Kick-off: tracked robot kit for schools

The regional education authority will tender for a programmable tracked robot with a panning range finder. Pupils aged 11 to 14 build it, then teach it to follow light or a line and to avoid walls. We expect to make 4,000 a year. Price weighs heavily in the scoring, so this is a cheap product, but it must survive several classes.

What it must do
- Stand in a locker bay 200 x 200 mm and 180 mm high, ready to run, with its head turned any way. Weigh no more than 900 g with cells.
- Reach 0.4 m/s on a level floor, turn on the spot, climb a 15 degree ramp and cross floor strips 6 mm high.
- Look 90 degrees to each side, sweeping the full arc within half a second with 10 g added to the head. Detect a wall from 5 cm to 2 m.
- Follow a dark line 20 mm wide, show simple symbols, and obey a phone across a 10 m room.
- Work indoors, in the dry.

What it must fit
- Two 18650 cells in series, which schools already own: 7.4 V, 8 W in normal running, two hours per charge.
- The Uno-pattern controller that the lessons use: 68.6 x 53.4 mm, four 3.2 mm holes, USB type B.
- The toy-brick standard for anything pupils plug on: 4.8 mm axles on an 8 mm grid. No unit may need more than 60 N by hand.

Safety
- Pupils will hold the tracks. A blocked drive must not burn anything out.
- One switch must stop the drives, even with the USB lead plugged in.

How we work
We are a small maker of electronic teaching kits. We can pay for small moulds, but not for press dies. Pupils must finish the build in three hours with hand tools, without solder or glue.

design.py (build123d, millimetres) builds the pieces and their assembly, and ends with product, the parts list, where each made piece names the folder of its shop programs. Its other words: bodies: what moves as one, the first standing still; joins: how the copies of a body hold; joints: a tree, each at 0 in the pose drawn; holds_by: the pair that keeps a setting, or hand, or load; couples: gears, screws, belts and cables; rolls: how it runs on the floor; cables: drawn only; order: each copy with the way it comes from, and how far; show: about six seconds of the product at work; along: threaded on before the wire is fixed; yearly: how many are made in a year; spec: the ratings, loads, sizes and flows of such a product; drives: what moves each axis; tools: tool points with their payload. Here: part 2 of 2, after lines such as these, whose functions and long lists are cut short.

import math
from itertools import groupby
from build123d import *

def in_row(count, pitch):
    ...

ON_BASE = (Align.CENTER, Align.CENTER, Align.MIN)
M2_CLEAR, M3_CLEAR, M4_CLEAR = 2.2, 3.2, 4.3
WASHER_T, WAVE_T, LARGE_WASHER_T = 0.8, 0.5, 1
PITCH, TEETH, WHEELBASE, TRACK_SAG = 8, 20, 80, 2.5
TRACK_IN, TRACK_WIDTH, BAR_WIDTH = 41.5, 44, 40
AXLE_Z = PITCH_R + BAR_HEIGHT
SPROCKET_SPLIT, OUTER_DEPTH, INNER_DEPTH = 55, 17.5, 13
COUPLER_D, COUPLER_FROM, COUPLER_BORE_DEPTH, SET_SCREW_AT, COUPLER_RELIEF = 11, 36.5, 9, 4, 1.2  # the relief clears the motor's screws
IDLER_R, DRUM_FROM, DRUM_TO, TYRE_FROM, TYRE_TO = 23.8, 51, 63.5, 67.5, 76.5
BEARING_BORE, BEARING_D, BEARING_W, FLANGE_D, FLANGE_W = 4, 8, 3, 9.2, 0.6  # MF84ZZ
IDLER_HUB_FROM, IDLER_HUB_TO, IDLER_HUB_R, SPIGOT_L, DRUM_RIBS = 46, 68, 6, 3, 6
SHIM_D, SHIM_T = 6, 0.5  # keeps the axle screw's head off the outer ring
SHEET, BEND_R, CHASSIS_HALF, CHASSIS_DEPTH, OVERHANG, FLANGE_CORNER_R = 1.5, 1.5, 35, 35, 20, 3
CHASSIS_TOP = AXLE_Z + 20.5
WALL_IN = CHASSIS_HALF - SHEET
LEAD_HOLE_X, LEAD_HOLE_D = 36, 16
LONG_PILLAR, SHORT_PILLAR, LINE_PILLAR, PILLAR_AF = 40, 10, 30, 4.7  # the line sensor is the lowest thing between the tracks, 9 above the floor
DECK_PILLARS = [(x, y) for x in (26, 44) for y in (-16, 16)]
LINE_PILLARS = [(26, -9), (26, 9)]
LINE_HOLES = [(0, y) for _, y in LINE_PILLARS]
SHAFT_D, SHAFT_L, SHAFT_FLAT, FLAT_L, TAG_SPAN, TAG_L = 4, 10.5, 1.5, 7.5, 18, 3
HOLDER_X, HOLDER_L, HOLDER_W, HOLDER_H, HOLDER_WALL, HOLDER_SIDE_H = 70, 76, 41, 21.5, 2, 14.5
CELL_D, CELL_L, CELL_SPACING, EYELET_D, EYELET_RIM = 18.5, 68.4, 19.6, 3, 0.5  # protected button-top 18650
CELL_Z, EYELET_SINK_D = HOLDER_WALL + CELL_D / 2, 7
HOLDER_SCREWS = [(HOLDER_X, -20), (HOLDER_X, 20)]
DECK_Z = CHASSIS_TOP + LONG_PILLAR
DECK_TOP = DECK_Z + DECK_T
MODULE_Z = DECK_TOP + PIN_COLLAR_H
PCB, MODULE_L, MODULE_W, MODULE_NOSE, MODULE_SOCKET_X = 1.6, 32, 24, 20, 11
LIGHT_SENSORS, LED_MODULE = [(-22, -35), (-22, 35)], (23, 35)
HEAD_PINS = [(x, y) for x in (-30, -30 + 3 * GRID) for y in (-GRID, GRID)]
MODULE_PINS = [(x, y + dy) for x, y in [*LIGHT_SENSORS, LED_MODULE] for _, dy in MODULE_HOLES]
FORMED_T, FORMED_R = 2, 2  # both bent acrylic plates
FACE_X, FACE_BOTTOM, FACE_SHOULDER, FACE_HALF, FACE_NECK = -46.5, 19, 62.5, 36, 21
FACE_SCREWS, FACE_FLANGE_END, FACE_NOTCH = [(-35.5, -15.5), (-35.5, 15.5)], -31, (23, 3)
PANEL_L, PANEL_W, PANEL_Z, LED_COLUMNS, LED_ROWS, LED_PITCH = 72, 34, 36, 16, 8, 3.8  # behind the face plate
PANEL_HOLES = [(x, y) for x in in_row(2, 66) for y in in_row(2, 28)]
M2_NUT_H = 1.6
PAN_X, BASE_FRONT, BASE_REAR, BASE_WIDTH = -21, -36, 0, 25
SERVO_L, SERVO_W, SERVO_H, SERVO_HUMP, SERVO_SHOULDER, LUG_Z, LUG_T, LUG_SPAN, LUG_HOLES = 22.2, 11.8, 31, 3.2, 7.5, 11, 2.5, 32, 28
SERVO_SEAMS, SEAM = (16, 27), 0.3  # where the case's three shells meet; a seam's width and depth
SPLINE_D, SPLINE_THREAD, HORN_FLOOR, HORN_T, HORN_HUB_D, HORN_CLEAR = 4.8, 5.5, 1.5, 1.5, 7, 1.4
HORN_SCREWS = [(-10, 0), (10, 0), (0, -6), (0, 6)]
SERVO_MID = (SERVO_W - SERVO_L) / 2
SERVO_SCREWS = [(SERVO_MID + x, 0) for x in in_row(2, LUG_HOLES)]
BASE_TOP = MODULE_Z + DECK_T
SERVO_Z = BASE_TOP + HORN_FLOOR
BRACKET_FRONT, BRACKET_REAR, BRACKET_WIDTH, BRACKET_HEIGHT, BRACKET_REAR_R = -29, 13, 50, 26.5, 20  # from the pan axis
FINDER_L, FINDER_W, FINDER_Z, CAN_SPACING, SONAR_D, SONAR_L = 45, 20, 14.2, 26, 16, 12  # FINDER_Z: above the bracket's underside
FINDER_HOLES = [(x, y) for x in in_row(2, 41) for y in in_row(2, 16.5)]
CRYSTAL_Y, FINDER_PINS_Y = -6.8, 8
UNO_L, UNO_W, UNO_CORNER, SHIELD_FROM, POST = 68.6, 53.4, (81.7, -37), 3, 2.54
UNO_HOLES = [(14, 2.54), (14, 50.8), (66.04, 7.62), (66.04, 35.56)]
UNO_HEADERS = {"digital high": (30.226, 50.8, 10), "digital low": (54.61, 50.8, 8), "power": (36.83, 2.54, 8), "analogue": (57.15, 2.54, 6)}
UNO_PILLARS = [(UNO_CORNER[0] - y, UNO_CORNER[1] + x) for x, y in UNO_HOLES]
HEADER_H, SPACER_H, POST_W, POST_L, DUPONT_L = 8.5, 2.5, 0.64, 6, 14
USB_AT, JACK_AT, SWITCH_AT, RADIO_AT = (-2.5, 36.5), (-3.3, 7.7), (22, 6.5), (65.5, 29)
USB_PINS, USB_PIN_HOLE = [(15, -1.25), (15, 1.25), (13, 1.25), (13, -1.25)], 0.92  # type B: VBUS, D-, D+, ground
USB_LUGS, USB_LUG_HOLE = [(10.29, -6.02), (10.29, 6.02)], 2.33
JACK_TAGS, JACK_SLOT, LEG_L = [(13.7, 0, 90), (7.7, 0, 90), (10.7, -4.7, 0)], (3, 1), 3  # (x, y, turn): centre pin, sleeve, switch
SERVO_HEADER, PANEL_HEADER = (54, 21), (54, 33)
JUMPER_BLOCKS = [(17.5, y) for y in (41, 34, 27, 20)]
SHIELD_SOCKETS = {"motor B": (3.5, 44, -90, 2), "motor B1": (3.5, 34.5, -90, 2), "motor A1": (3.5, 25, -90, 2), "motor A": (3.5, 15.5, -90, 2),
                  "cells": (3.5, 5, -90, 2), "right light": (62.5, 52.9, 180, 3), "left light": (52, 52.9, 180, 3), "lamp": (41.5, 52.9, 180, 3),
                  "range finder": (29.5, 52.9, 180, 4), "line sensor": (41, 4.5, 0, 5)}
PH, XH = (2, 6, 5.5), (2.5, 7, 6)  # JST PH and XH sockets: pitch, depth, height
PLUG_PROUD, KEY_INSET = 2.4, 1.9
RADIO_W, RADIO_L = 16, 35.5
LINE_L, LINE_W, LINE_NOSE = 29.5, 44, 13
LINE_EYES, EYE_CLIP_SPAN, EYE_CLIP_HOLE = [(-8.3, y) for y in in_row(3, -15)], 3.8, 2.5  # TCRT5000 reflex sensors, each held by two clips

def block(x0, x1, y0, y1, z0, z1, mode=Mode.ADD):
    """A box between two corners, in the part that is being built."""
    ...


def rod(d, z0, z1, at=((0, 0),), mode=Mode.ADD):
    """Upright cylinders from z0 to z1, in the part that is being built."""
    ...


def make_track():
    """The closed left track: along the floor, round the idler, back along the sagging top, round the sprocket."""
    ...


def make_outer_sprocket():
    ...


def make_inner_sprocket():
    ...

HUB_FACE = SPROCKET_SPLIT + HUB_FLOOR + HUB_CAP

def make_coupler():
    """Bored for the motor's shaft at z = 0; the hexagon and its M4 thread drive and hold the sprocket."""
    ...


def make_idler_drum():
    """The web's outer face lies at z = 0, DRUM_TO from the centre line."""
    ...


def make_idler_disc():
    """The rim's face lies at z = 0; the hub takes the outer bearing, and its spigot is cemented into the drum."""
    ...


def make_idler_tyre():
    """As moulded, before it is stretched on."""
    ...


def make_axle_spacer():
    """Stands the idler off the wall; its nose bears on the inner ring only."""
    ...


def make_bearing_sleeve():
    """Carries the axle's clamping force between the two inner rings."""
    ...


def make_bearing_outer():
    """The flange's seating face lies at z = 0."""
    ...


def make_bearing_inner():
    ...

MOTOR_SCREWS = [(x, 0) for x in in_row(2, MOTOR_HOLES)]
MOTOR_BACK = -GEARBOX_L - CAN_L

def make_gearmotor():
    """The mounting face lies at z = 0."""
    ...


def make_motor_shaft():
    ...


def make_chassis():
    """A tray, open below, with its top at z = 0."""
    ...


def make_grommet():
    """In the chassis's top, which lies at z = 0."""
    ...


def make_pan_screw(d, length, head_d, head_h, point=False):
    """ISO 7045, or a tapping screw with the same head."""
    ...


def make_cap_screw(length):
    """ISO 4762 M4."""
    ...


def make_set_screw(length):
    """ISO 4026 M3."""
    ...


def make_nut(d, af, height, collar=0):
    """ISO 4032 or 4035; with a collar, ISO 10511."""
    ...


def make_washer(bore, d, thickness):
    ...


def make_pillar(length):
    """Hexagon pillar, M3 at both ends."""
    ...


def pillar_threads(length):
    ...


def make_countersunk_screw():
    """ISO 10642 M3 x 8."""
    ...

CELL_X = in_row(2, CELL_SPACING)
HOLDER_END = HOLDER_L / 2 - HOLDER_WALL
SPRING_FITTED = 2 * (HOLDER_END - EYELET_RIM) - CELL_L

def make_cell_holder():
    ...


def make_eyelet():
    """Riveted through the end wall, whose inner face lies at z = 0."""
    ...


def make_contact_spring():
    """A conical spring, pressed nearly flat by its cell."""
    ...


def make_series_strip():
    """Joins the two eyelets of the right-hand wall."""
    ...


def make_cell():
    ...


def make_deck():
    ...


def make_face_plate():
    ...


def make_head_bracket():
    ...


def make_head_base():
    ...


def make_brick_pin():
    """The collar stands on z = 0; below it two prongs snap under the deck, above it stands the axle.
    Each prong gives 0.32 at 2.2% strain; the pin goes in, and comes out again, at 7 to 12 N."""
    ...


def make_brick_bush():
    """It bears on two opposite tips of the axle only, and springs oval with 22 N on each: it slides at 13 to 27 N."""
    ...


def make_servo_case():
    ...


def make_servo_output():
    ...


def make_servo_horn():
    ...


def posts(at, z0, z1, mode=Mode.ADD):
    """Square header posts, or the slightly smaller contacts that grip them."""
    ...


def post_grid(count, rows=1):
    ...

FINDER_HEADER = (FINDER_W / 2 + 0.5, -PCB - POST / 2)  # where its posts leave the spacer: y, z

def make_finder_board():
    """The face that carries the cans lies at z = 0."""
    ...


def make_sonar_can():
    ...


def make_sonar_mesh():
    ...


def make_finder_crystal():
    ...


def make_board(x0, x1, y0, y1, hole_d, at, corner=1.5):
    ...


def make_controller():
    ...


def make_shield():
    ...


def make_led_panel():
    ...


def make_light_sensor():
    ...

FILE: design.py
def make_led_module():
    return make_light_sensor()


def make_line_sensor():
    with BuildPart() as board:
        add(make_board(-LINE_NOSE, LINE_L - LINE_NOSE, -LINE_W / 2, LINE_W / 2, M3_CLEAR, LINE_HOLES))
        rod(EYE_CLIP_HOLE, 0, PCB, [(x + dx, y) for x, y in LINE_EYES for dx in in_row(2, EYE_CLIP_SPAN)], Mode.SUBTRACT)
    return board.part


# ---- Connectors. A side-entry socket's mouth lies at y = 0 and faces -y; its plug is drawn in the same frame. ----

def plug_size(ways, series):
    """Half width, depth in the socket, bottom and top."""
    pitch, depth, height = series
    return ((ways - 1) * pitch + 3.8) / 2, depth - 1.3, 0.9, height - 0.8


def contacts(ways, series, y0, y1, d, mode):
    _, _, z0, z1 = plug_size(ways, series)
    with BuildSketch(Plane.XZ.offset(-y0)) as pins, Locations(*[(x, (z0 + z1) / 2) for x in in_row(ways, series[0])]):
        Circle(d / 2)
    extrude(pins.sketch, amount=y0 - y1, mode=mode)


def make_socket(ways, series=PH):
    pitch, depth, height = series
    half, reach, z0, z1 = plug_size(ways, series)
    with BuildPart() as socket:
        block(-half - 0.9, half + 0.9, 0, depth, 0, height)
        block(-half, half, 0, reach, z0, z1, Mode.SUBTRACT)
        for side in (-1, 1):
            key = side * (half - KEY_INSET)
            block(key - 0.5, key + 0.5, 0, reach - 1, z1, height, Mode.SUBTRACT)  # keyway
            block(side * (half + 0.6), side * (half + 0.9), 0.8, 3.4, 0, 2.2, Mode.SUBTRACT)  # for the solder anchor
        contacts(ways, series, 1.5, reach, 0.5, Mode.ADD)
        # Each contact's tail comes down a channel in the back
        for x in in_row(ways, pitch):
            block(x - 0.55, x + 0.55, depth - 0.6, depth, 0, height, Mode.SUBTRACT)
            block(x - 0.3, x + 0.3, depth - 0.6, depth + 1, 0, height / 2)
    return socket.part


def make_plug(ways, series=PH):
    half, reach, z0, z1 = plug_size(ways, series)
    with BuildPart() as plug:
        block(-half, half, -PLUG_PROUD, reach, z0, z1)
        for key in in_row(2, 2 * (half - KEY_INSET)):
            block(key - 0.4, key + 0.4, -PLUG_PROUD, reach - 1.2, z1, z1 + 0.6)
        block(-half - 0.5, half + 0.5, -PLUG_PROUD, 0.8 - PLUG_PROUD, z0, z1 + 0.6)
        contacts(ways, series, 1.3, reach, 0.5, Mode.SUBTRACT)
        contacts(ways, series, -PLUG_PROUD, -0.5, 1.5, Mode.SUBTRACT)
    return plug.part


def make_female_header(count):
    with BuildPart() as header:
        Box(count * POST, POST, HEADER_H, align=ON_BASE)
        posts(post_grid(count), HEADER_H - POST_L - 0.3, HEADER_H, Mode.SUBTRACT)
    return header.part


def make_male_header(count, rows=1):
    with BuildPart() as header:
        Box(count * POST, rows * POST, SPACER_H, align=ON_BASE)
        chamfer(header.edges().filter_by(Axis.Z), 0.4)
        posts(post_grid(count, rows), SPACER_H, SPACER_H + POST_L)
    return header.part


def make_post_plug(count):
    with BuildPart() as plug:
        Box(count * POST, POST - 0.1, DUPONT_L, align=ON_BASE)
        posts(post_grid(count), 0, POST_L + 0.5, Mode.SUBTRACT)
        rod(1.6, DUPONT_L - 2, DUPONT_L, post_grid(count), Mode.SUBTRACT)
    return plug.part


def make_jumper_cap():
    """With a ribbed handle, and a keyhole between handle and body."""
    with BuildPart() as cap:
        Box(2 * POST - 0.1, POST - 0.15, POST_L + 0.5, align=ON_BASE)
        block(-2.3, 2.3, -0.6, 0.6, POST_L, 13.5)
        for z in in_row(5, 0.9):
            block(-2.3, 2.3, -0.95, 0.95, z + 11.2, z + 11.7)
        with BuildSketch(Plane.XZ), Locations((0, POST_L + 2)):
            Circle(0.9)
            Rectangle(0.8, 2.4, align=(Align.CENTER, Align.MAX))
        extrude(amount=POST, both=True, mode=Mode.SUBTRACT)
        posts(post_grid(2), 0, POST_L + 0.1, Mode.SUBTRACT)
    return cap.part


def make_usb_socket():
    """USB type B: 12 x 10.9, mouth 8.45 x 7.78 with two cut corners. It faces -x."""
    with BuildPart() as usb:
        block(0, 16.3, -6, 6, 0, 10.9)
        fillet(usb.edges().filter_by(Axis.X), 0.5)
        with BuildSketch(Plane.YZ) as mouth, Locations((0, 5.6)):
            Rectangle(8.45, 7.78)
            chamfer(mouth.vertices().group_by(Axis.Y)[-1], 1.5)
        extrude(amount=8.9, mode=Mode.SUBTRACT)
        block(0.8, 8.9, -2.8, 2.8, 4, 7.2)
        # The rear cover folds round each side, and catches in two windows
        for y in in_row(2, 12):
            block(12.3, 12.3 + SEAM, y - SEAM, y + SEAM, 0, 10.9, Mode.SUBTRACT)
            for z in (2.4, 7.2):
                block(13.7, 15.1, y - SEAM, y + SEAM, z, z + 1.4, Mode.SUBTRACT)
        rod(0.6, -LEG_L, 0, USB_PINS)
        for x, y in USB_LUGS:
            block(x - 0.9, x + 0.9, y - 0.2, y + 0.2, -LEG_L, 1.5)
    return usb.part


def make_power_jack():
    """For a 5.5 x 2.1 barrel plug. It faces -x."""
    with BuildPart() as jack:
        block(0, 14.4, -4.5, 4.5, 0, 10.8)
        for x, y, turn in JACK_TAGS:
            with Locations((x, y, 0)):
                Box(2.2, 0.5, 2 * LEG_L, rotation=(0, 0, turn))
        with BuildSketch(Plane.YZ), Locations((0, 6.3)):
            Circle(6.3 / 2)
            Circle(1, mode=Mode.SUBTRACT)
        extrude(amount=10, mode=Mode.SUBTRACT)
    return jack.part


SWITCH_THROW, SWITCH_KNOB = 3, (1.5, 3.5, 6.5)  # half width, bottom, top


def make_switch_case():
    half, z0, z1 = SWITCH_KNOB
    with BuildPart() as case:
        block(-6, 6, -2.5, 7.5, 0, 8)  # deep enough for two poles
        block(-half - SWITCH_THROW / 2, half + SWITCH_THROW / 2, -2.5, 0.5, z0 - 0.05, z1 + 0.05, Mode.SUBTRACT)
        for x in in_row(2, 7):
            block(x - 1, x + 1, -1, 1, 7.6, 8, Mode.SUBTRACT)
    return case.part


def make_switch_knob():
    half, z0, z1 = SWITCH_KNOB
    with BuildPart() as knob:
        block(-half, half, -5.5, 0.45, z0, z1)
    return knob.part


def make_radio_module():
    """Its posts point down from z = 0; the board stands upright in clear shrink film."""
    with BuildPart() as radio:
        block(-RADIO_W / 2, RADIO_W / 2, POST / 2, POST / 2 + PCB, 1.5, 1.5 + RADIO_L)
        block(-3 * POST, 3 * POST, -POST / 2, POST / 2, 0, 2 * SPACER_H)
        block(-6.5, 6.5, POST / 2 - 0.8, POST / 2, 9.5, RADIO_L + 0.5)
        block(-3, 3, POST / 2 - 1.7, POST / 2, 16, 22)
        posts(post_grid(6), -POST_L, 0)
    return radio.part


# ---- Places ----

# The running gear is the same on both sides, turned half round: the left sprocket is in front, the right one at the rear.
SIDES = [Location(), Pos(WHEELBASE, 0, 0) * Rot(0, 0, 180)]
DRIVES = [side * Pos(0, 0, AXLE_Z) * Rot(90, 0, 0) for side in SIDES]  # z runs outward from the centre line
IDLERS = [side * Pos(WHEELBASE, 0, AXLE_Z) * Rot(90, 0, 0) for side in SIDES]
TRACKS = [side * Pos(0, -TRACK_IN, AXLE_Z) for side in SIDES]
FLIP = Rot(180, 0, 0)
BEARINGS = [axle * seat for axle in IDLERS for seat in (Pos(0, 0, IDLER_HUB_FROM) * FLIP, Pos(0, 0, IDLER_HUB_TO))]
HOLDER = Pos(HOLDER_X, 0, CHASSIS_TOP)
# z runs from each cell's minus end toward its plus end: the front cell's minus is on the left, the rear cell's on the right.
CELL_BAYS = [HOLDER * Pos(x, side * HOLDER_END, CELL_Z) * Rot(side * 90, 0, 0) for x, side in zip(CELL_X, (-1, 1))]
EYELETS = [bay * end for bay in CELL_BAYS for end in (Location(), Pos(0, 0, 2 * HOLDER_END) * FLIP)]
LINE = Pos(LINE_PILLARS[0][0], 0, CHASSIS_TOP - SHEET - LINE_PILLAR) * FLIP
UNO = Pos(*UNO_CORNER, DECK_TOP + SHORT_PILLAR) * Rot(0, 0, 90)
UNO_TOP = UNO * Pos(0, 0, PCB)
SHIELD = UNO_TOP * Pos(0, 0, HEADER_H + SPACER_H)
SHIELD_TOP = SHIELD * Pos(0, 0, PCB)
ALONG_Y = Rot(0, 0, 90)
FORWARD = Plane((0, 0, 0), (0, -1, 0), (-1, 0, 0)).location  # z looks ahead, y up
FACE = Pos(FACE_X, 0, PANEL_Z) * FORWARD
PANEL = FACE * Pos(0, 0, -FORMED_T - M2_NUT_H - PCB)
SERVO = Pos(PAN_X, 0, SERVO_Z)
BRACKET = SERVO * Pos(0, 0, LUG_Z - FORMED_T)
FINDER = BRACKET * Pos(BRACKET_FRONT + FORMED_T, 0, FINDER_Z) * FORWARD
MODULES = [Pos(x, y, MODULE_Z) for x, y in [*LIGHT_SENSORS, LED_MODULE]]
PORTS = {name: SHIELD_TOP * Pos(x, y) * Rot(0, 0, turn) for name, (x, y, turn, _) in SHIELD_SOCKETS.items()}
MODULE_PORTS = [module * Pos(MODULE_SOCKET_X, 0, PCB) * ALONG_Y for module in MODULES]
PANEL_PORT = PANEL * Pos(0, PANEL_W / 2 - 0.5) * FLIP
LINE_PORT = LINE * Pos(LINE_L - LINE_NOSE - 0.5, 0, PCB) * ALONG_Y
SERVO_POSTS, PANEL_POSTS, RADIO_POSTS = (SHIELD_TOP * Pos(*at) * ALONG_Y for at in (SERVO_HEADER, PANEL_HEADER, RADIO_AT))
FINDER_PLUG = FINDER * Pos(0, *FINDER_HEADER) * Rot(-90, 0, 0)
JUMPERS = [SHIELD_TOP * Pos(x + dx, y, SPACER_H) * ALONG_Y for x, y in JUMPER_BLOCKS for dx in in_row(2, POST)]
SWITCH = SHIELD_TOP * Pos(*SWITCH_AT)


def copies(piece, places):
    return [place * piece for place in places]


def at_height(frames, z):
    return [frame * Pos(0, 0, z) for frame in frames]


def spots(points, z, frame=Location(), turn=Location()):
    return [frame * Pos(x, y, z) * turn for x, y in points]


def headers(frame, count):
    return [frame * Pos(x, y) for x, y, n in UNO_HEADERS.values() if n == count]


def ports(*names):
    return [PORTS[name] for name in names]


if __name__ == "__main__":
    m3_screw, m2_screw = make_pan_screw(3, 6, 5.6, 2.4), make_pan_screw(2, 8, 4, 1.6)
    m3_nut, m2_nut = make_nut(3, 5.5, 2.4), make_nut(2, 4, M2_NUT_H)
    m3_wave = make_washer(M3_CLEAR, 7, WAVE_T)
    assembly = Compound(children=[
        Pos(WHEELBASE / 2, 0, CHASSIS_TOP) * make_chassis(),  # Chassis-1
        *copies(make_gearmotor(), at_height(DRIVES, WALL_IN)),  # Gearmotor
        *copies(make_motor_shaft(), at_height(DRIVES, WALL_IN)),  # Gearmotor shaft
        *copies(m3_wave, [place for drive in DRIVES for place in spots(MOTOR_SCREWS, CHASSIS_HALF, drive)]),  # Motor lock washer
        *copies(m3_screw, [place for drive in DRIVES for place in spots(MOTOR_SCREWS, CHASSIS_HALF + WAVE_T, drive)]),  # Motor screw
        *copies(make_coupler(), at_height(DRIVES, COUPLER_FROM)),  # Coupler
        *copies(make_set_screw(4), [drive * Pos(0, SHAFT_FLAT + 4, COUPLER_FROM + SET_SCREW_AT) * Rot(-90, 0, 0) for drive in DRIVES]),  # Set screw
        *copies(make_inner_sprocket(), [place * FLIP for place in at_height(DRIVES, SPROCKET_SPLIT - INNER_DEPTH)]),  # Inner sprocket
        *copies(make_outer_sprocket(), at_height(DRIVES, SPROCKET_SPLIT + OUTER_DEPTH)),  # Outer sprocket
        *copies(make_washer(M4_CLEAR, 9, WASHER_T), at_height(DRIVES, HUB_FACE)),  # Sprocket washer
        *copies(make_washer(M4_CLEAR, 9, WAVE_T), at_height(DRIVES, HUB_FACE + WASHER_T)),  # Sprocket lock washer
        *copies(make_cap_screw(12), at_height(DRIVES, HUB_FACE + WASHER_T + WAVE_T)),  # Sprocket screw
        *copies(make_idler_drum(), at_height(IDLERS, DRUM_TO)),  # Idler drum
        *copies(make_idler_disc(), at_height(IDLERS, TYRE_TO)),  # Idler disc
        *copies(make_idler_tyre(), at_height(IDLERS, TYRE_TO)),  # Idler tyre
        *copies(make_bearing_outer(), BEARINGS),  # Bearing outer ring
        *copies(make_bearing_inner(), BEARINGS),  # Bearing inner ring
        *copies(make_axle_spacer(), at_height(IDLERS, CHASSIS_HALF)),  # Axle spacer
        *copies(make_bearing_sleeve(), at_height(IDLERS, IDLER_HUB_FROM + BEARING_W - FLANGE_W)),  # Bearing sleeve
        *copies(make_washer(M4_CLEAR, SHIM_D, SHIM_T), at_height(IDLERS, IDLER_HUB_TO + FLANGE_W)),  # Axle shim
        *copies(make_cap_screw(45), at_height(IDLERS, IDLER_HUB_TO + FLANGE_W + SHIM_T)),  # Axle screw
        *copies(make_washer(M4_CLEAR, 12, LARGE_WASHER_T), at_height(IDLERS, WALL_IN - LARGE_WASHER_T)),  # Axle washer
        *copies(make_nut(4, 7, 3.2, 1.8), [place * FLIP for place in at_height(IDLERS, WALL_IN - LARGE_WASHER_T)]),  # Axle nut
        *copies(make_track(), TRACKS),  # Track
        Pos(LEAD_HOLE_X, 0, CHASSIS_TOP) * make_grommet(),  # Grommet-1
        HOLDER * make_cell_holder(),  # Cell holder-1
        *copies(make_eyelet(), EYELETS),  # Holder eyelet
        *copies(make_contact_spring(), at_height(CELL_BAYS, EYELET_RIM)),  # Contact spring
        HOLDER * Pos(0, HOLDER_L / 2, CELL_Z) * Rot(-90, 0, 0) * make_series_strip(),  # Series strip-1
        *copies(make_cell(), at_height(CELL_BAYS, EYELET_RIM + SPRING_FITTED)),  # Cell
        *copies(make_countersunk_screw(), spots(HOLDER_SCREWS, CHASSIS_TOP + HOLDER_WALL)),  # Holder screw
        *copies(make_nut(3, 5.5, 2.4, 1.6), spots(HOLDER_SCREWS, CHASSIS_TOP - SHEET, turn=FLIP)),  # Holder nut
        *copies(make_pillar(LINE_PILLAR), spots(LINE_PILLARS, CHASSIS_TOP - SHEET - LINE_PILLAR)),  # Line pillar
        *copies(m3_screw, spots(LINE_PILLARS, CHASSIS_TOP) + spots(LINE_HOLES, PCB, LINE)),  # Line screw
        LINE * make_line_sensor(),  # Line sensor-1
        *copies(make_pillar(LONG_PILLAR), spots(DECK_PILLARS, CHASSIS_TOP)),  # Deck pillar
        *copies(m3_screw, spots(DECK_PILLARS, CHASSIS_TOP - SHEET, turn=FLIP) + spots(DECK_PILLARS, DECK_TOP)),  # Deck screw
        Pos(0, 0, DECK_Z) * make_deck(),  # Deck-1
        make_face_plate(),  # Face plate-1
        *copies(make_pan_screw(3, 10, 5.6, 2.4), spots(FACE_SCREWS, DECK_TOP)),  # Face screw
        *copies(m3_wave, spots(FACE_SCREWS, DECK_Z - FORMED_T, turn=FLIP)),  # Face lock washer
        *copies(m3_nut, spots(FACE_SCREWS, DECK_Z - FORMED_T - WAVE_T, turn=FLIP)),  # Face nut
        PANEL * make_led_panel(),  # LED panel-1
        *copies(m2_screw, spots(PANEL_HOLES, 0, FACE)),  # Panel screw
        *copies(m2_nut, spots(PANEL_HOLES, PCB, PANEL) + spots(PANEL_HOLES, -M2_NUT_H, PANEL)),  # Panel nut
        *copies(make_pillar(SHORT_PILLAR), spots(UNO_PILLARS, DECK_TOP)),  # Controller pillar
        *copies(m3_screw, spots(UNO_PILLARS, DECK_Z, turn=FLIP) + spots(UNO_HOLES, 0, UNO_TOP)),  # Controller screw
        UNO * make_controller(),  # Controller-1
        UNO_TOP * Pos(*USB_AT) * make_usb_socket(),  # USB socket-1
        UNO_TOP * Pos(*JACK_AT) * make_power_jack(),  # Power jack-1
        *copies(make_female_header(10), headers(UNO_TOP, 10)),  # Female header ten
        *copies(make_female_header(8), headers(UNO_TOP, 8)),  # Female header eight
        *copies(make_female_header(6), headers(UNO_TOP, 6) + [RADIO_POSTS]),  # Female header six
        SHIELD * make_shield(),  # Shield-1
        *copies(make_male_header(10), [place * FLIP for place in headers(SHIELD, 10)]),  # Stacking header ten
        *copies(make_male_header(8), [place * FLIP for place in headers(SHIELD, 8)]),  # Stacking header eight
        *copies(make_male_header(6), [place * FLIP for place in headers(SHIELD, 6)]),  # Stacking header six
        *copies(make_male_header(2, 2), spots(JUMPER_BLOCKS, 0, SHIELD_TOP)),  # Jumper header
        *copies(make_jumper_cap(), JUMPERS[:4]),  # Red jumper cap
        *copies(make_jumper_cap(), JUMPERS[4:]),  # Blue jumper cap
        SERVO_POSTS * make_male_header(3),  # Servo header-1
        PANEL_POSTS * make_male_header(4),  # Panel header-1
        SWITCH * make_switch_case(),  # Power switch-1
        SWITCH * Pos(SWITCH_THROW / 2, 0) * make_switch_knob(),  # Switch knob-1
        *copies(make_socket(2), ports("motor B", "motor A", "motor B1", "motor A1")),  # Two-way socket
        *copies(make_plug(2), ports("motor B", "motor A")),  # Two-way plug
        PORTS["cells"] * make_socket(2, XH),  # Supply socket-1
        PORTS["cells"] * make_plug(2, XH),  # Supply plug-1
        *copies(make_socket(3), ports("left light", "right light", "lamp")),  # Three-way socket
        *copies(make_plug(3), ports("left light", "right light", "lamp")),  # Three-way plug
        *copies(make_socket(4), [PORTS["range finder"], PANEL_PORT]),  # Four-way socket
        *copies(make_plug(4), [PORTS["range finder"], PANEL_PORT]),  # Four-way plug
        *copies(make_socket(5), [PORTS["line sensor"], LINE_PORT]),  # Five-way socket
        *copies(make_plug(5), [PORTS["line sensor"], LINE_PORT]),  # Five-way plug
        SERVO_POSTS * Pos(0, 0, SPACER_H) * make_post_plug(3),  # Servo plug-1
        *copies(make_post_plug(4), [PANEL_POSTS * Pos(0, 0, SPACER_H), FINDER_PLUG]),  # Post plug
        RADIO_POSTS * Pos(0, 0, HEADER_H) * make_radio_module(),  # Radio module-1
        *copies(make_brick_pin(), spots(MODULE_PINS + HEAD_PINS, DECK_TOP)),  # Brick pin
        *copies(make_brick_bush(), spots(MODULE_PINS, MODULE_Z + PCB) + spots(HEAD_PINS, BASE_TOP)),  # Brick bush
        *copies(make_light_sensor(), MODULES[:2]),  # Light sensor
        MODULES[2] * make_led_module(),  # LED module-1
        *copies(make_socket(3, XH), MODULE_PORTS[:2]),  # Green socket
        MODULE_PORTS[2] * make_socket(3, XH),  # Blue socket-1
        *copies(make_plug(3, XH), MODULE_PORTS),  # Module plug
        Pos(0, 0, MODULE_Z) * make_head_base(),  # Head base-1
        Pos(PAN_X, 0, BASE_TOP) * make_servo_horn(),  # Servo horn-1
        *copies(make_pan_screw(1.2, 5, 2.3, 1, point=True), spots(HORN_SCREWS, MODULE_Z, Pos(PAN_X, 0), FLIP)),  # Horn screw
        Pos(PAN_X, 0, BASE_TOP) * FLIP * make_pan_screw(2, 6, 4, 1.6),  # Spline screw-1
        SERVO * make_servo_output(),  # Servo output-1
        SERVO * make_servo_case(),  # Servo-1
        BRACKET * make_head_bracket(),  # Head bracket-1
        *copies(m2_screw, spots(SERVO_SCREWS, LUG_Z + LUG_T, SERVO)),  # Servo screw
        *copies(m2_nut, spots(SERVO_SCREWS, -M2_NUT_H, BRACKET)),  # Servo nut
        FINDER * make_finder_board(),  # Range finder-1
        *copies(make_sonar_can(), spots([(x, 0) for x in in_row(2, CAN_SPACING)], 0, FINDER)),  # Sonar can
        *copies(make_sonar_mesh(), spots([(x, 0) for x in in_row(2, CAN_SPACING)], SONAR_L - 1, FINDER)),  # Sonar mesh
        FINDER * Pos(0, CRYSTAL_Y) * make_finder_crystal(),  # Finder crystal-1
        *copies(make_pan_screw(1.4, 8, 2.6, 1), spots(FINDER_HOLES, FORMED_T, FINDER)),  # Finder screw
        *copies(make_nut(1.4, 3, 1.2), spots(FINDER_HOLES, -PCB - 1.2, FINDER)),  # Finder nut
    ])


# ---- Leads ----

WIRE_D, WRAP_D, WRAP_PITCH, WRAP_EDGE = 1.3, 6.4, 8, 0.8
RED, DARK, AMBER, BROWN, BLUE, GREEN, PALE = "#c8201a rubber", "black rubber", "#e8b818 rubber", "#5a3420 rubber", "#1f4fb4 rubber", "#1c8a5a rubber", "white rubber"


def terminals(body, frame, points, way):
    """Wire ends on a piece: the body, each end's place, and the way that the wire leaves."""
    return [(body, (frame * Pos(*p)).position, (frame * Pos(*way)).position - frame.position) for p in points]


def plug_ends(port, ways, series=PH):
    _, _, z0, z1 = plug_size(ways, series)
    return terminals("frame", port, [(x, -PLUG_PROUD, (z0 + z1) / 2) for x in in_row(ways, series[0])], (0, -1, 0))


def post_ends(body, plug, ways):
    return terminals(body, plug, [(x, 0, DUPONT_L) for x in in_row(ways, POST)], (0, 0, 1))


def waypoints(start, route, end):
    """Each point of a route with its body and its direction. A point is (x, y, z), or (x, y, z, body) off the frame."""
    line = [start, *[Vector(*p[:3]) for p in route], end]
    return [(p[3] if len(p) > 3 else "frame", b, ((c - b).normalized() + (b - a).normalized()).normalized()) for p, a, b, c in zip(route, line, line[1:], line[2:])]


def cable(d, finish, points):
    return {"d": d, "finish": finish, "through": [[body, [round(v, 2) for v in at], [round(v, 3) for v in way]] for body, at, way in points]}


def wrap_turns(points):
    """The same way, with a point at each turn of the wrap."""
    turns = points[:1]
    for (body, start, out), (next_body, end, into) in zip(points, points[1:]):
        if body == next_body:
            span = Edge.make_spline([start, end], tangents=[out, into])
            count = max(1, round(span.length / WRAP_PITCH))
            turns += [(body, span @ (k / count), span % (k / count)) for k in range(1, count)]
        turns.append((next_body, end, into))
    return turns


def wrap_edges(turns):
    """The wrap's spiral edge, by quarter turns, along each run that keeps to one body."""
    edges = []
    for body, run in groupby(turns, lambda point: point[0]):
        _, places, ways = zip(*run)
        if len(places) > 1:
            path, out, spiral = Edge.make_spline(list(places), tangents=list(ways)), Plane(places[0], z_dir=ways[0]).x_dir, []
            quarters = round(4 * path.length / WRAP_PITCH)
            for k in range(quarters + 1):
                at, way = path @ (k / quarters), path % (k / quarters)
                out = way.cross(out).normalized()
                spiral.append((body, at + out * WRAP_D / 2, (way * WRAP_PITCH + way.cross(out) * math.pi * WRAP_D).normalized()))
            edges.append(cable(WRAP_EDGE, DARK, spiral))
    return edges


def lead(colours, starts, route, ends, wrapped=None):
    """Wires side by side along one route, the first start to the first end; wrapped gives the first and the last point that lie in spiral wrap."""
    first, last = ((row[0][1] + row[-1][1]) / 2 for row in (starts, ends))
    middle, turns = waypoints(first, route, last), []
    if wrapped:
        turns = wrap_turns(middle[wrapped[0]:wrapped[1] + 1])
        middle[wrapped[0]:wrapped[1] + 1] = turns
    across, sides = (starts[-1][1] - starts[0][1]).normalized(), []
    for _, _, way in middle:
        across = (across - way * across.dot(way)).normalized()
        sides.append(across)
    if (ends[-1][1] - ends[0][1]).dot(across) < 0:
        # The lead makes half a turn on its way
        sides = [side.rotate(Axis((0, 0, 0), way), 180 * k / (len(middle) + 1)) for k, (side, (_, _, way)) in enumerate(zip(sides, middle), 1)]
    wires = [cable(WIRE_D, colour, [start, *[(body, at + side * offset, way) for (body, at, way), side in zip(middle, sides)], (body, at, -way)])
             for colour, offset, start, (body, at, way) in zip(colours, in_row(len(colours), WIRE_D), starts, ends)]
    return wires + ([cable(WRAP_D, DARK, turns), *wrap_edges(turns)] if wrapped else [])


MOTOR_TAGS = [terminals("frame", drive, [(x, 0, WALL_IN + MOTOR_BACK - TAG_L) for x in in_row(2, TAG_SPAN)], (0, 0.8, -0.6)) for drive in DRIVES]
CELL_TAGS = terminals("frame", HOLDER, [(x, -HOLDER_L / 2, CELL_Z) for x in CELL_X], (0, -0.6, 0.8))
SERVO_TAGS = terminals("head", SERVO, [(SERVO_MID + SERVO_L / 2 + 1, y, SERVO_H - 4.5) for y in in_row(3, WIRE_D)], (1, 0, 0))
SENSOR_WIRES = (AMBER, RED, DARK)
CABLES = [
    *lead((RED, DARK), MOTOR_TAGS[0], [(4, 21, 43.5), (15, 6, 43.5), (29, 1, 41), (33, 0, 49), (34, -8, 70), (35, -28, 81), (40, -39, 91), (37, -43, 104), (37.5, -42, 115)],
          plug_ends(PORTS["motor B"], 2)),
    *lead((RED, DARK), MOTOR_TAGS[1], [(77, -27, 42), (64, -25, 41), (56, -14, 41), (46, -4, 41), (38.5, -2.5, 49), (38, -10, 68), (38, -27, 77), (42, -36, 85), (47, -40, 94), (59, -46, 99), (68, -45, 107), (67, -42, 116)],
          plug_ends(PORTS["motor A"], 2)),
    *lead((DARK, RED), CELL_TAGS, [(77, -42, 69), (80, -38, 81), (78, -37, 91), (75, -42, 104), (76, -42, 115)], plug_ends(PORTS["cells"], 2, XH)[::-1]),
    *lead(SENSOR_WIRES, plug_ends(MODULE_PORTS[0], 3, XH), [(-2, -36, 96.5), (1, -37, 90), (3, -31, 84), (4, -12, 84), (8, -1, 83), (12, 2.5, 91), (18, 11, 105), (21, 15, 115)],
          plug_ends(PORTS["left light"], 3)),
    *lead(SENSOR_WIRES, plug_ends(MODULE_PORTS[1], 3, XH), [(-2, 36, 96.5), (1, 37, 90), (4, 32, 83), (12, 14, 82), (16.5, 4, 90.5), (17, 15, 104), (20, 24.5, 114)],
          plug_ends(PORTS["right light"], 3)),
    *lead(SENSOR_WIRES, plug_ends(MODULE_PORTS[2], 3, XH), [(46, 36, 98), (55, 30, 97.5), (51, 21, 97.5), (37, 15, 97), (26, 7, 101), (22.5, 5, 113)], plug_ends(PORTS["lamp"], 3)),
    *lead((DARK, RED, AMBER, PALE, BLUE), plug_ends(LINE_PORT, 5), [(52, 0, 19), (47, 2, 32), (38.5, 2, 43), (37.5, 2, 58), (47, 3, 78), (60, 3, 91), (74, 4, 96), (86.5, 4, 101.5), (88, 4, 114)],
          plug_ends(PORTS["line sensor"], 5)),
    *lead((DARK, RED, PALE, BROWN), plug_ends(PANEL_PORT, 4)[::-1],
          [(-35, 0, 63), (-16, -2, 69), (6, -3, 75), (15, -3.5, 90), (16, -3, 112), (19, -1, 127), (27, 2, 140), (36, 4, 149), (44, 9, 152), (48.5, 16, 144)],
          post_ends("frame", PANEL_POSTS * Pos(0, 0, SPACER_H), 4), wrapped=(3, 9)),
    *lead((BROWN, RED, "#e8701a rubber"), SERVO_TAGS,
          [(-12, 0, 129, "head"), (-10.5, -1, 137.5, "head"), (37, -9, 141.5), (58, -8, 141), (75, 1, 140), (77, 12, 141), (68, 17, 142), (62, 17, 139)],
          post_ends("frame", SERVO_POSTS * Pos(0, 0, SPACER_H), 3), wrapped=(1, 7)),
    *lead((DARK, GREEN, BLUE, RED), post_ends("head", FINDER_PLUG, 4),
          [(-48, -2, 150, "head"), (-52, -11, 149, "head"), (-47, -27, 137, "head"), (9, -25.5, 108), (16.5, -18.5, 108.5), (20, -11, 114), (24, -8, 118.5)],
          plug_ends(PORTS["range finder"], 4)[::-1], wrapped=(0, 6)),
]

# ---- The product ----

def made(name, material, finish):
    return {name: {"folder": name.lower().replace(" ", "_"), "material": material, "finish": finish}}


def bought(name, what, finish=None, material=None, grams=None, **more):
    facts = {"bought": what, "finish": finish, "material": material, "grams": grams, **more}
    return {name: {word: value for word, value in facts.items() if value is not None}}


def thread(d, pitch, z0, z1, at=(0, 0), male=False):
    return {"male": male, "d": d, "pitch": pitch, "from": [*at, z0], "to": [*at, z1]}


def pillar(name, length):
    return bought(name, f"hexagon pillar M3 x {length}, female both ends", "brass", "brass", threads=[thread(3, 0.5, *run) for run in pillar_threads(length)])


def named(name, *numbers):
    return [f"{name}-{n}" for n in numbers]


def put(what, way=None, travel=20):
    step = {"put": [what] if isinstance(what, str) else what}
    return {**step, "from": list(way), "travel": travel} if way else step


def group(name, *steps):
    return {"group": name, "steps": list(steps)}


def looks(frame, axis=(0, 0, 1)):
    """A frame's axis, in the product."""
    return [round(v, 3) for v in (frame * Pos(*axis)).position - frame.position]


UP, DOWN, AHEAD, ASTERN, LEFT, RIGHT = (0, 0, 1), (0, 0, -1), (-1, 0, 0), (1, 0, 0), (0, -1, 0), (0, 1, 0)
BLACK, GREY, CREAM, WHITE, YELLOW = "#1c1c1e plastic", "#4e545e plastic", "#e9e2c9 plastic", "white plastic", "#e6c417 plastic"
GEARMOTOR, BEARING = "gear motor 25 mm, 5 V 1.8 W, 1:34, 200 rpm", "flanged ball bearing MF84ZZ 4x8x3"
SERVO_UNIT, FINDER_UNIT = "micro servo motor 9 g, 180 degrees, 5 V", "ultrasonic range finder module HC-SR04, 5 V"
HOLDER_UNIT, SWITCH_UNIT = "cell holder for two 18650 in series, with spring contacts", "double-pole slide switch 12 V 3 A, side lever"
SIDE_NAMES = {1: "left", 2: "right"}
MODULE_BOARDS = ["Light sensor-1", "Light sensor-2", "LED module-1"]

# What is soldered to each board, with the way it comes from.
FITTED = {"Controller-1": [("USB socket-1", UP), ("Power jack-1", UP), ("Female header ten-1", UP), ("Female header eight-1", UP), ("Female header eight-2", UP), ("Female header six-1", UP)],
          "Shield-1": [(copy, DOWN) for copy in ["Stacking header ten-1", *named("Stacking header eight", 1, 2), "Stacking header six-1"]]
          + [(copy, UP) for copy in [*named("Jumper header", 1, 2, 3, 4), "Servo header-1", "Panel header-1", "Female header six-2", "Power switch-1",
                                     *named("Two-way socket", 1, 2, 3, 4), "Supply socket-1", *named("Three-way socket", 1, 2, 3), "Four-way socket-1", "Five-way socket-1"]],
          "LED panel-1": [("Four-way socket-2", ASTERN)], "Line sensor-1": [("Five-way socket-2", DOWN)],
          "Light sensor-1": [("Green socket-1", UP)], "Light sensor-2": [("Green socket-2", UP)], "LED module-1": [("Blue socket-1", UP)]}
PLUGGED = [*zip(named("Two-way plug", 1, 2), named("Two-way socket", 1, 2)), ("Supply plug-1", "Supply socket-1"), *zip(named("Three-way plug", 1, 2, 3), named("Three-way socket", 1, 2, 3)),
           *zip(named("Four-way plug", 1, 2), named("Four-way socket", 1, 2)), *zip(named("Five-way plug", 1, 2), named("Five-way socket", 1, 2)),
           *zip(named("Module plug", 1, 2, 3), ["Green socket-1", "Green socket-2", "Blue socket-1"]),
           ("Servo plug-1", "Servo header-1"), ("Post plug-1", "Panel header-1"), ("Post plug-2", "Range finder-1"), ("Radio module-1", "Female header six-2"),
           ("Stacking header ten-1", "Female header ten-1"), *zip(named("Stacking header eight", 1, 2), named("Female header eight", 1, 2)), ("Stacking header six-1", "Female header six-1"),
           *[(f"{colour} jumper cap-{k + 1}", f"Jumper header-{first + k // 2}") for colour, first in (("Red", 1), ("Blue", 3)) for k in range(4)]]
PINS = range(1, len(MODULE_PINS + HEAD_PINS) + 1)
PINS_OF_MODULES, PINS_OF_HEAD = PINS[:len(MODULE_PINS)], PINS[len(MODULE_PINS):]


def board_group(board, *more):
    """A board with its connectors, built aside."""
    steps = [put([copy, "Switch knob-1"] if copy == "Power switch-1" else copy, way, 12) for copy, way in FITTED[board]]
    return group(board.lower(), put(board), *steps, *more)


def idler_steps(k):
    """Each bearing is pressed home in its own half, by its outer ring; then the halves are cemented, and close on the sleeve."""
    out, inward = looks(IDLERS[k - 1]), looks(IDLERS[k - 1], DOWN)
    inner, outer = ([f"Bearing outer ring-{n}", f"Bearing inner ring-{n}"] for n in (2 * k - 1, 2 * k))
    return [group(f"{SIDE_NAMES[k]} disc", put(f"Idler disc-{k}"), put(outer, out, 15), put(f"Idler tyre-{k}", inward, 15)),
            group(f"{SIDE_NAMES[k]} idler", put(f"Idler drum-{k}"), put(inner, inward, 10), put(f"Bearing sleeve-{k}", out, 25), put(f"@{SIDE_NAMES[k]} disc", out, 15),
                  put(f"Axle shim-{k}", out, 15), put(f"Axle screw-{k}", out, 55), put(f"Axle spacer-{k}", inward, 25)),
            put(f"@{SIDE_NAMES[k]} idler", out), put(f"Axle washer-{k}", inward, 15), put(f"Axle nut-{k}", inward, 15)]


def motor_steps(k):
    out = looks(DRIVES[k - 1])
    return [put([f"Gearmotor-{k}", f"Gearmotor shaft-{k}"], DOWN, 40), *[put(named(name, 2 * k - 1, 2 * k), out) for name in ("Motor lock washer", "Motor screw")]]


def sprocket_steps(k):
    out = looks(DRIVES[k - 1])
    return [put(f"Coupler-{k}", out), put(f"Set screw-{k}", UP, 10), put(f"Inner sprocket-{k}", out, 30), put(f"Outer sprocket-{k}", out),
            put(f"Sprocket washer-{k}", out), put(f"Sprocket lock washer-{k}", out), put(f"Sprocket screw-{k}", out, 30),
            {"put": [f"Track-{k}"], "in_place": "wound"}]  # laid round both wheels and closed with its last pin


product = {
    "name": "Mini tank robot",
    "yearly": 4000,
    "pieces": {
        **made("Chassis", "aluminium 5052-H32", "#1565c0 anodised aluminium"),
        **made("Coupler", "brass C360", "brass"), **made("Axle spacer", "brass C360", "brass"), **made("Bearing sleeve", "brass C360", "brass"),
        **made("Inner sprocket", "ABS", GREY), **made("Outer sprocket", "ABS", GREY),
        **made("Idler drum", "ABS", BLACK), **made("Idler disc", "ABS", "#66727f plastic"), **made("Idler tyre", "TPE", BLACK),
        **made("Deck", "acrylic", "#141416 plastic"), **made("Head base", "acrylic", "#141416 plastic"), **made("Head bracket", "acrylic", "#26262a plastic"),
        **made("Face plate", "acrylic", "#6f6b76 smoked translucent plastic"),
        **made("Brick pin", "acetal (POM)", "#1670d6 plastic"), **made("Brick bush", "ABS", "#f0d020 plastic"),
        **{name: piece for board in ("Controller", "Shield", "LED panel", "Light sensor", "LED module", "Line sensor") for name, piece in made(board, "FR4", "#17171a plastic").items()},
        **bought("Track", "track chain, 44 wide, pitch 8, 40 moulded links on steel pins", "#222224 plastic", "PA6", 48),
        **bought("Gearmotor", GEARMOTOR, "zinc steel", "steel", 82, threads=[thread(3, 0.5, 0, -6, at) for at in MOTOR_SCREWS]),
        **bought("Gearmotor shaft", GEARMOTOR, "steel", "steel", 1.7),
        **bought("Bearing outer ring", BEARING, "steel", "steel"), **bought("Bearing inner ring", BEARING, "steel", "steel"),
        **bought("Servo", SERVO_UNIT, "#2a2a2e plastic", "ABS", 8.8), **bought("Servo output", SERVO_UNIT, WHITE, "acetal (POM)", threads=[thread(2, 0.4, 0, SPLINE_THREAD)]),
        **bought("Servo horn", "cross horn for a 20-tooth servo spline", BLACK, "PA6"),
        **bought("Range finder", FINDER_UNIT, BLACK, "FR4", 4), **bought("Sonar can", FINDER_UNIT, "aluminium", "aluminium", 2),
        **bought("Sonar mesh", FINDER_UNIT, "#2e2e32 plastic", "PA6"), **bought("Finder crystal", FINDER_UNIT, "steel", "steel", 0.4),
        **bought("Radio module", "Bluetooth LE serial module, 5 V, six posts", "#23262b plastic", "FR4", 3.5),
        **bought("Cell holder", HOLDER_UNIT, BLACK, "PP"), **bought("Holder eyelet", HOLDER_UNIT, "brass", "brass"),
        **bought("Contact spring", HOLDER_UNIT, "steel", "spring steel", flexible=True), **bought("Series strip", HOLDER_UNIT, "steel", "steel"),
        **bought("Cell", "protected lithium-ion cell 18650, button top, 3.7 V 2600 mAh", BLACK, "steel", 47),
        **bought("Power switch", SWITCH_UNIT, "#2a2a2e plastic", "PA6"), **bought("Switch knob", SWITCH_UNIT, BLACK, "PA6"),
        **bought("USB socket", "USB type B socket", "steel", "steel", 3.5), **bought("Power jack", "barrel socket 5.5 x 2.1", BLACK, "PBT-GF30"),
        **{name: piece for word, n in (("ten", 10), ("eight", 8), ("six", 6)) for name, piece in {
            **bought(f"Female header {word}", f"female header socket 1 x {n}, 2.54 pitch", YELLOW, "PBT-GF30"),
            **bought(f"Stacking header {word}", f"pin header 1 x {n}, 2.54 pitch", BLACK, "PBT-GF30")}.items()},
        **bought("Jumper header", "pin header 2 x 2, 2.54 pitch", YELLOW, "PBT-GF30"),
        **bought("Servo header", "pin header 1 x 3, 2.54 pitch", YELLOW, "PBT-GF30"), **bought("Panel header", "pin header 1 x 4, 2.54 pitch", YELLOW, "PBT-GF30"),
        **bought("Red jumper cap", "jumper cap with handle, red", "#d2201c plastic", "PBT-GF30"), **bought("Blue jumper cap", "jumper cap with handle, blue", "#1f63c4 plastic", "PBT-GF30"),
        **{name: piece for word, n in (("Two", 2), ("Three", 3), ("Four", 4), ("Five", 5)) for name, piece in {
            **bought(f"{word}-way socket", f"JST PH side-entry socket, {n} ways, 2 A", CREAM, "PA6"), **bought(f"{word}-way plug", f"JST PH plug, {n} ways, 2 A", WHITE, "PA6")}.items()},
        **bought("Green socket", "JST XH side-entry socket, 3 ways, green", "#7fcf8e plastic", "PA6"), **bought("Blue socket", "JST XH side-entry socket, 3 ways, blue", "#1d4fd0 plastic", "PA6"),
        **bought("Module plug", "JST XH plug, 3 ways", WHITE, "PA6"),
        **bought("Supply socket", "JST XH side-entry socket, 2 ways, 3 A", CREAM, "PA6"), **bought("Supply plug", "JST XH plug, 2 ways, 3 A", WHITE, "PA6"),
        **bought("Servo plug", "crimp plug for posts, 3 ways, 2.54 pitch", BLACK, "PA6"), **bought("Post plug", "crimp plug for posts, 4 ways, 2.54 pitch", BLACK, "PA6"),
        **pillar("Deck pillar", LONG_PILLAR), **pillar("Controller pillar", SHORT_PILLAR), **pillar("Line pillar", LINE_PILLAR),
        **{name: {"bought": "ISO7045 M3x6"} for name in ("Motor screw", "Line screw", "Deck screw", "Controller screw")},
        **bought("Face screw", "ISO7045 M3x10"), **bought("Face nut", "ISO4032 M3"), **bought("Holder screw", "ISO10642 M3x8"), **bought("Holder nut", "ISO10511 M3"),
        **bought("Motor lock washer", "DIN137 M3"), **bought("Face lock washer", "DIN137 M3"), **bought("Sprocket lock washer", "DIN137 M4"),
        **bought("Axle washer", "large washer M4, 12 x 1 (ISO 7093)", "zinc steel", "steel"), **bought("Grommet", "rubber grommet for a 16 hole in 1.5 sheet", "black rubber", "rubber"),
        **bought("Panel screw", "ISO7045 M2x8"), **bought("Panel nut", "ISO4032 M2"), **bought("Servo screw", "ISO7045 M2x8"), **bought("Servo nut", "ISO4032 M2"),
        **bought("Spline screw", "ISO7045 M2x6"), **bought("Horn screw", "TAPPING 1.2x5"),
        **bought("Finder screw", "pan head screw M1.4 x 8", "zinc steel", "steel", threads=[thread(1.4, 0.3, 0, -8, male=True)]),
        **bought("Finder nut", "hexagon nut M1.4", "zinc steel", "steel", threads=[thread(1.4, 0.3, 0, 1.2)]),
        # The set screws come with a nylon locking patch
        **bought("Set screw", "ISO4026 M3x4"), **bought("Sprocket washer", "ISO7089 M4"), **bought("Sprocket screw", "ISO4762 M4x12", "zinc steel"),
        **bought("Axle screw", "ISO4762 M4x45", "zinc steel"), **bought("Axle nut", "ISO10511 M4"), **bought("Axle shim", "bearing shim washer M4, 6 x 0.5", "steel", "steel"),
    },
    "bodies": {
        "frame": ["Chassis-1"],
        **{f"{side} sprocket": [f"{name}-{k}" for name in ("Gearmotor shaft", "Coupler", "Set screw", "Inner sprocket", "Outer sprocket", "Sprocket washer", "Sprocket lock washer", "Sprocket screw")] for k, side in SIDE_NAMES.items()},
        **{f"{side} idler": [f"Idler drum-{k}", f"Idler disc-{k}", f"Idler tyre-{k}", *named("Bearing outer ring", 2 * k - 1, 2 * k)] for k, side in SIDE_NAMES.items()},
        "head": ["Servo-1", "Head bracket-1", *named("Servo screw", 1, 2), *named("Servo nut", 1, 2), "Range finder-1", *named("Sonar can", 1, 2), *named("Sonar mesh", 1, 2),
                 "Finder crystal-1", *named("Finder screw", 1, 2, 3, 4), *named("Finder nut", 1, 2, 3, 4), "Post plug-2"],
        "switch knob": ["Switch knob-1"],
    },
    "joins": [
        *[[f"Idler disc-{k}", f"Idler drum-{k}", "glue"] for k in SIDE_NAMES],  # solvent cement, ABS to ABS
        # A bearing whose seat comes out wide is still shut in by its flange and the axle.
        *[[a, b, "press"] for k in SIDE_NAMES for a, b in ((f"Idler tyre-{k}", f"Idler disc-{k}"), (f"Bearing outer ring-{2 * k - 1}", f"Idler drum-{k}"), (f"Bearing outer ring-{2 * k}", f"Idler disc-{k}"))],
        ["Grommet-1", "Chassis-1", "snap"],
        *[[copy, board, "solder"] for board, parts in FITTED.items() for copy, _ in parts],
        *[[plug, socket, "press"] for plug, socket in PLUGGED],  # held by their sprung contacts, and pulled by hand
        *[[f"Brick pin-{n}", "Deck-1", "snap"] for n in PINS],
        *[[f"Brick pin-{n}", f"Brick bush-{n}", "press"] for n in PINS],  # by friction on two tips of the cross, so that a hand can change the modules
        ["Servo output-1", "Servo horn-1", "press"],  # a spline, which the centre screw draws home
        *[["Series strip-1", eyelet, "solder"] for eyelet in named("Holder eyelet", 2, 3)],  # the holder comes with it riveted on
        *[[cell, "Cell holder-1", "rests"] for cell in named("Cell", 1, 2)],  # and its contact spring pinches it against the far eyelet
    ],
    "joints": [
        *[{"name": f"{side} {name}", "type": "hinge", "on": "frame", "moves": f"{side} {wheel}", "at": list((axles[k - 1] * Pos(0, 0, SPROCKET_SPLIT)).position), "axis": list(LEFT)}
          for k, side in SIDE_NAMES.items() for name, wheel, axles in (("drive", "sprocket", DRIVES), ("idler", "idler", IDLERS))],
        {"name": "pan", "type": "hinge", "on": "frame", "moves": "head", "at": [PAN_X, 0, SERVO_Z + SERVO_HUMP], "axis": list(UP), "range": [-90, 90]},
        {"name": "power", "type": "slide", "on": "frame", "moves": "switch knob", "at": list(SWITCH.position), "axis": list(LEFT), "range": [0, SWITCH_THROW], "holds_by": ["Switch knob-1", "Power switch-1"]},  # by the switch's own detent
    ],
    "couples": [{"follows": f"{side} idler", "drive": f"{side} drive", "between": [f"Idler drum-{k}", f"{ring} sprocket-{k}"], "belt": f"Track-{k}"}
                for k, side in SIDE_NAMES.items() for ring in ("Outer", "Inner")],
    "drives": [*[{"joint": f"{side} drive", "by": [f"Gearmotor-{k}", f"Gearmotor shaft-{k}"], "rated": 0.043, "peak": 0.15, "speed": 1200} for k, side in SIDE_NAMES.items()],
               {"joint": "pan", "by": ["Servo output-1", "Servo-1"], "rated": 0.06, "peak": 0.18, "speed": 500}],
    "rolls": {"along": list(AHEAD), "wheels": [[f"{side} drive", f"Outer sprocket-{k}"] for k, side in SIDE_NAMES.items()]},
    # Supply: two protected 18650 cells, 7.4 V (6 to 9 V), by the red and black pair to the shield's 3 A socket J5, which takes no motor plug; then through
    # a 1.5 A resettable fuse, one pole of the 3 A slide switch, which is the stop, and a transistor that blocks reversed cells. They give 1.4 A with both tracks slipping
    # and 2.7 A with both motors and the servo stalled, until the fuse opens. 7.4 V feeds the shield's L298P (2 A a bridge) and, through a diode, its 5 V, 2 A
    # step-down converter. Controller, servo, sensors, panel and radio share that rail, 1.1 A at most. USB and the barrel jack feed it too, but the diode
    # keeps their power away from the track motors.
    #   left motor (1 A at stall)   bridge B, D4 and D6, socket J1     right motor   bridge A, D2 and D5, socket J4
    #   servo                       D10, header J11                    range finder  D12 and D13, socket J9
    #   light sensors               A1 and A2, sockets J7 and J6       LED module    D9, socket J8
    #   LED panel                   A4 and A5, header J12              line sensor   D11, D7 and D8, socket J10
    # The switch's other pole carries the 5 V to the servo's header, so that the stop works on USB too.
    # A 10k resistor holds each bridge's enable, D5 and D6, low until a program drives it. There are no brakes, encoders or fans.
    "cables": CABLES,
    "order": [
        put("Chassis-1"), put("Grommet-1", UP, 10),
        put(["Cell holder-1", *named("Holder eyelet", 1, 2, 3, 4), *named("Contact spring", 1, 2), "Series strip-1"], UP, 30),
        put(named("Holder screw", 1, 2), UP, 30), put(named("Holder nut", 1, 2), DOWN, 40),
        put(named("Line pillar", 1, 2), DOWN, 40), put(named("Line screw", 1, 2), UP),
        put(named("Deck pillar", 1, 2, 3, 4), UP), put(named("Deck screw", 1, 2, 3, 4), DOWN, 45),
        *idler_steps(1), *idler_steps(2), *motor_steps(1), *motor_steps(2),
        board_group("Line sensor-1"), put("@line sensor-1", DOWN), put(named("Line screw", 3, 4), DOWN), put("Five-way plug-2", ASTERN, 8),
        *sprocket_steps(1), *sprocket_steps(2),
        board_group("LED panel-1"),
        group("face", put("Face plate-1"), put(named("Panel screw", 1, 2, 3, 4), AHEAD), put(named("Panel nut", 1, 2, 3, 4), ASTERN), put("@led panel-1", ASTERN),
              put(named("Panel nut", 5, 6, 7, 8), ASTERN), put("Four-way plug-2", UP, 8)),
        *[board_group(board, put(f"Module plug-{k}", ASTERN, 8)) for k, board in enumerate(MODULE_BOARDS, 1)],
        # The modules are pinned on while the deck lies on the bench
        group("deck", put("Deck-1"), put(named("Brick pin", *PINS_OF_MODULES), UP), *[put(f"@{board.lower()}", UP) for board in MODULE_BOARDS], put(named("Brick bush", *PINS_OF_MODULES), UP),
              put(named("Controller pillar", 1, 2, 3, 4), UP), put(named("Controller screw", 1, 2, 3, 4), DOWN),
              put("@face", DOWN), put(named("Face screw", 1, 2), UP), put(named("Face lock washer", 1, 2), DOWN, 10), put(named("Face nut", 1, 2), DOWN, 10)),
        put("@deck", UP, 80), put(named("Deck screw", 5, 6, 7, 8), UP),
        board_group("Controller-1"), put("@controller-1", UP), put(named("Controller screw", 5, 6, 7, 8), UP),
        board_group("Shield-1"), put("@shield-1", UP),
        *[put(f"{colour} jumper cap-{n}", UP) for colour in ("Red", "Blue") for n in (1, 2, 3, 4)],
        group("head", put("Head bracket-1"), put(["Range finder-1", *named("Sonar can", 1, 2), *named("Sonar mesh", 1, 2), "Finder crystal-1"], ASTERN),
              put(named("Finder screw", 1, 2, 3, 4), AHEAD), put(named("Finder nut", 1, 2, 3, 4), ASTERN, 10),
              put(["Servo-1", "Servo output-1"], UP, 30), put(named("Servo screw", 1, 2), UP, 30), put(named("Servo nut", 1, 2), DOWN, 10)),
        # The base takes its pins and bushes before the head covers them; the whole head then snaps into the deck, and pulls out of it, as one
        group("pan base", put("Head base-1"), put("Servo horn-1", UP), put(named("Horn screw", 1, 2, 3, 4), DOWN),
              put(named("Brick pin", *PINS_OF_HEAD), DOWN), put(named("Brick bush", *PINS_OF_HEAD), UP), put("@head", UP), put("Spline screw-1", DOWN)),
        put("@pan base", UP),
        put([*named("Two-way plug", 1, 2), "Supply plug-1"], LEFT, 8), put([*named("Three-way plug", 1, 2, 3), "Four-way plug-1"], AHEAD, 8), put("Five-way plug-1", ASTERN, 8),
        put(["Servo plug-1", *named("Post plug", 1, 2)], UP), put("Radio module-1", UP),
        *[{"put": [cell], "path": [[0, 0, 14], [55, 0, 0]]} for cell in named("Cell", 1, 2)],  # from behind, under the deck
    ],
    "show": [{"light": True, "seconds": 0.3}, {"move": {"roll": 120}, "seconds": 1.6}, {"move": {"pan": 70}, "seconds": 0.8}, {"move": {"pan": -70}, "seconds": 1.2},
             {"move": {"pan": 0}, "seconds": 0.7}, {"move": {"roll": 0}, "seconds": 1.6}],
    "tools": [{"on": "Head bracket-1", "at": list((FINDER * Pos(0, 0, SONAR_L)).position), "payload_kg": 0.01}],
    "spec": {"grams": 750, "volts": 7.4, "watts": 8, "mates": [["Cell holder-1", "18650"]]},
}
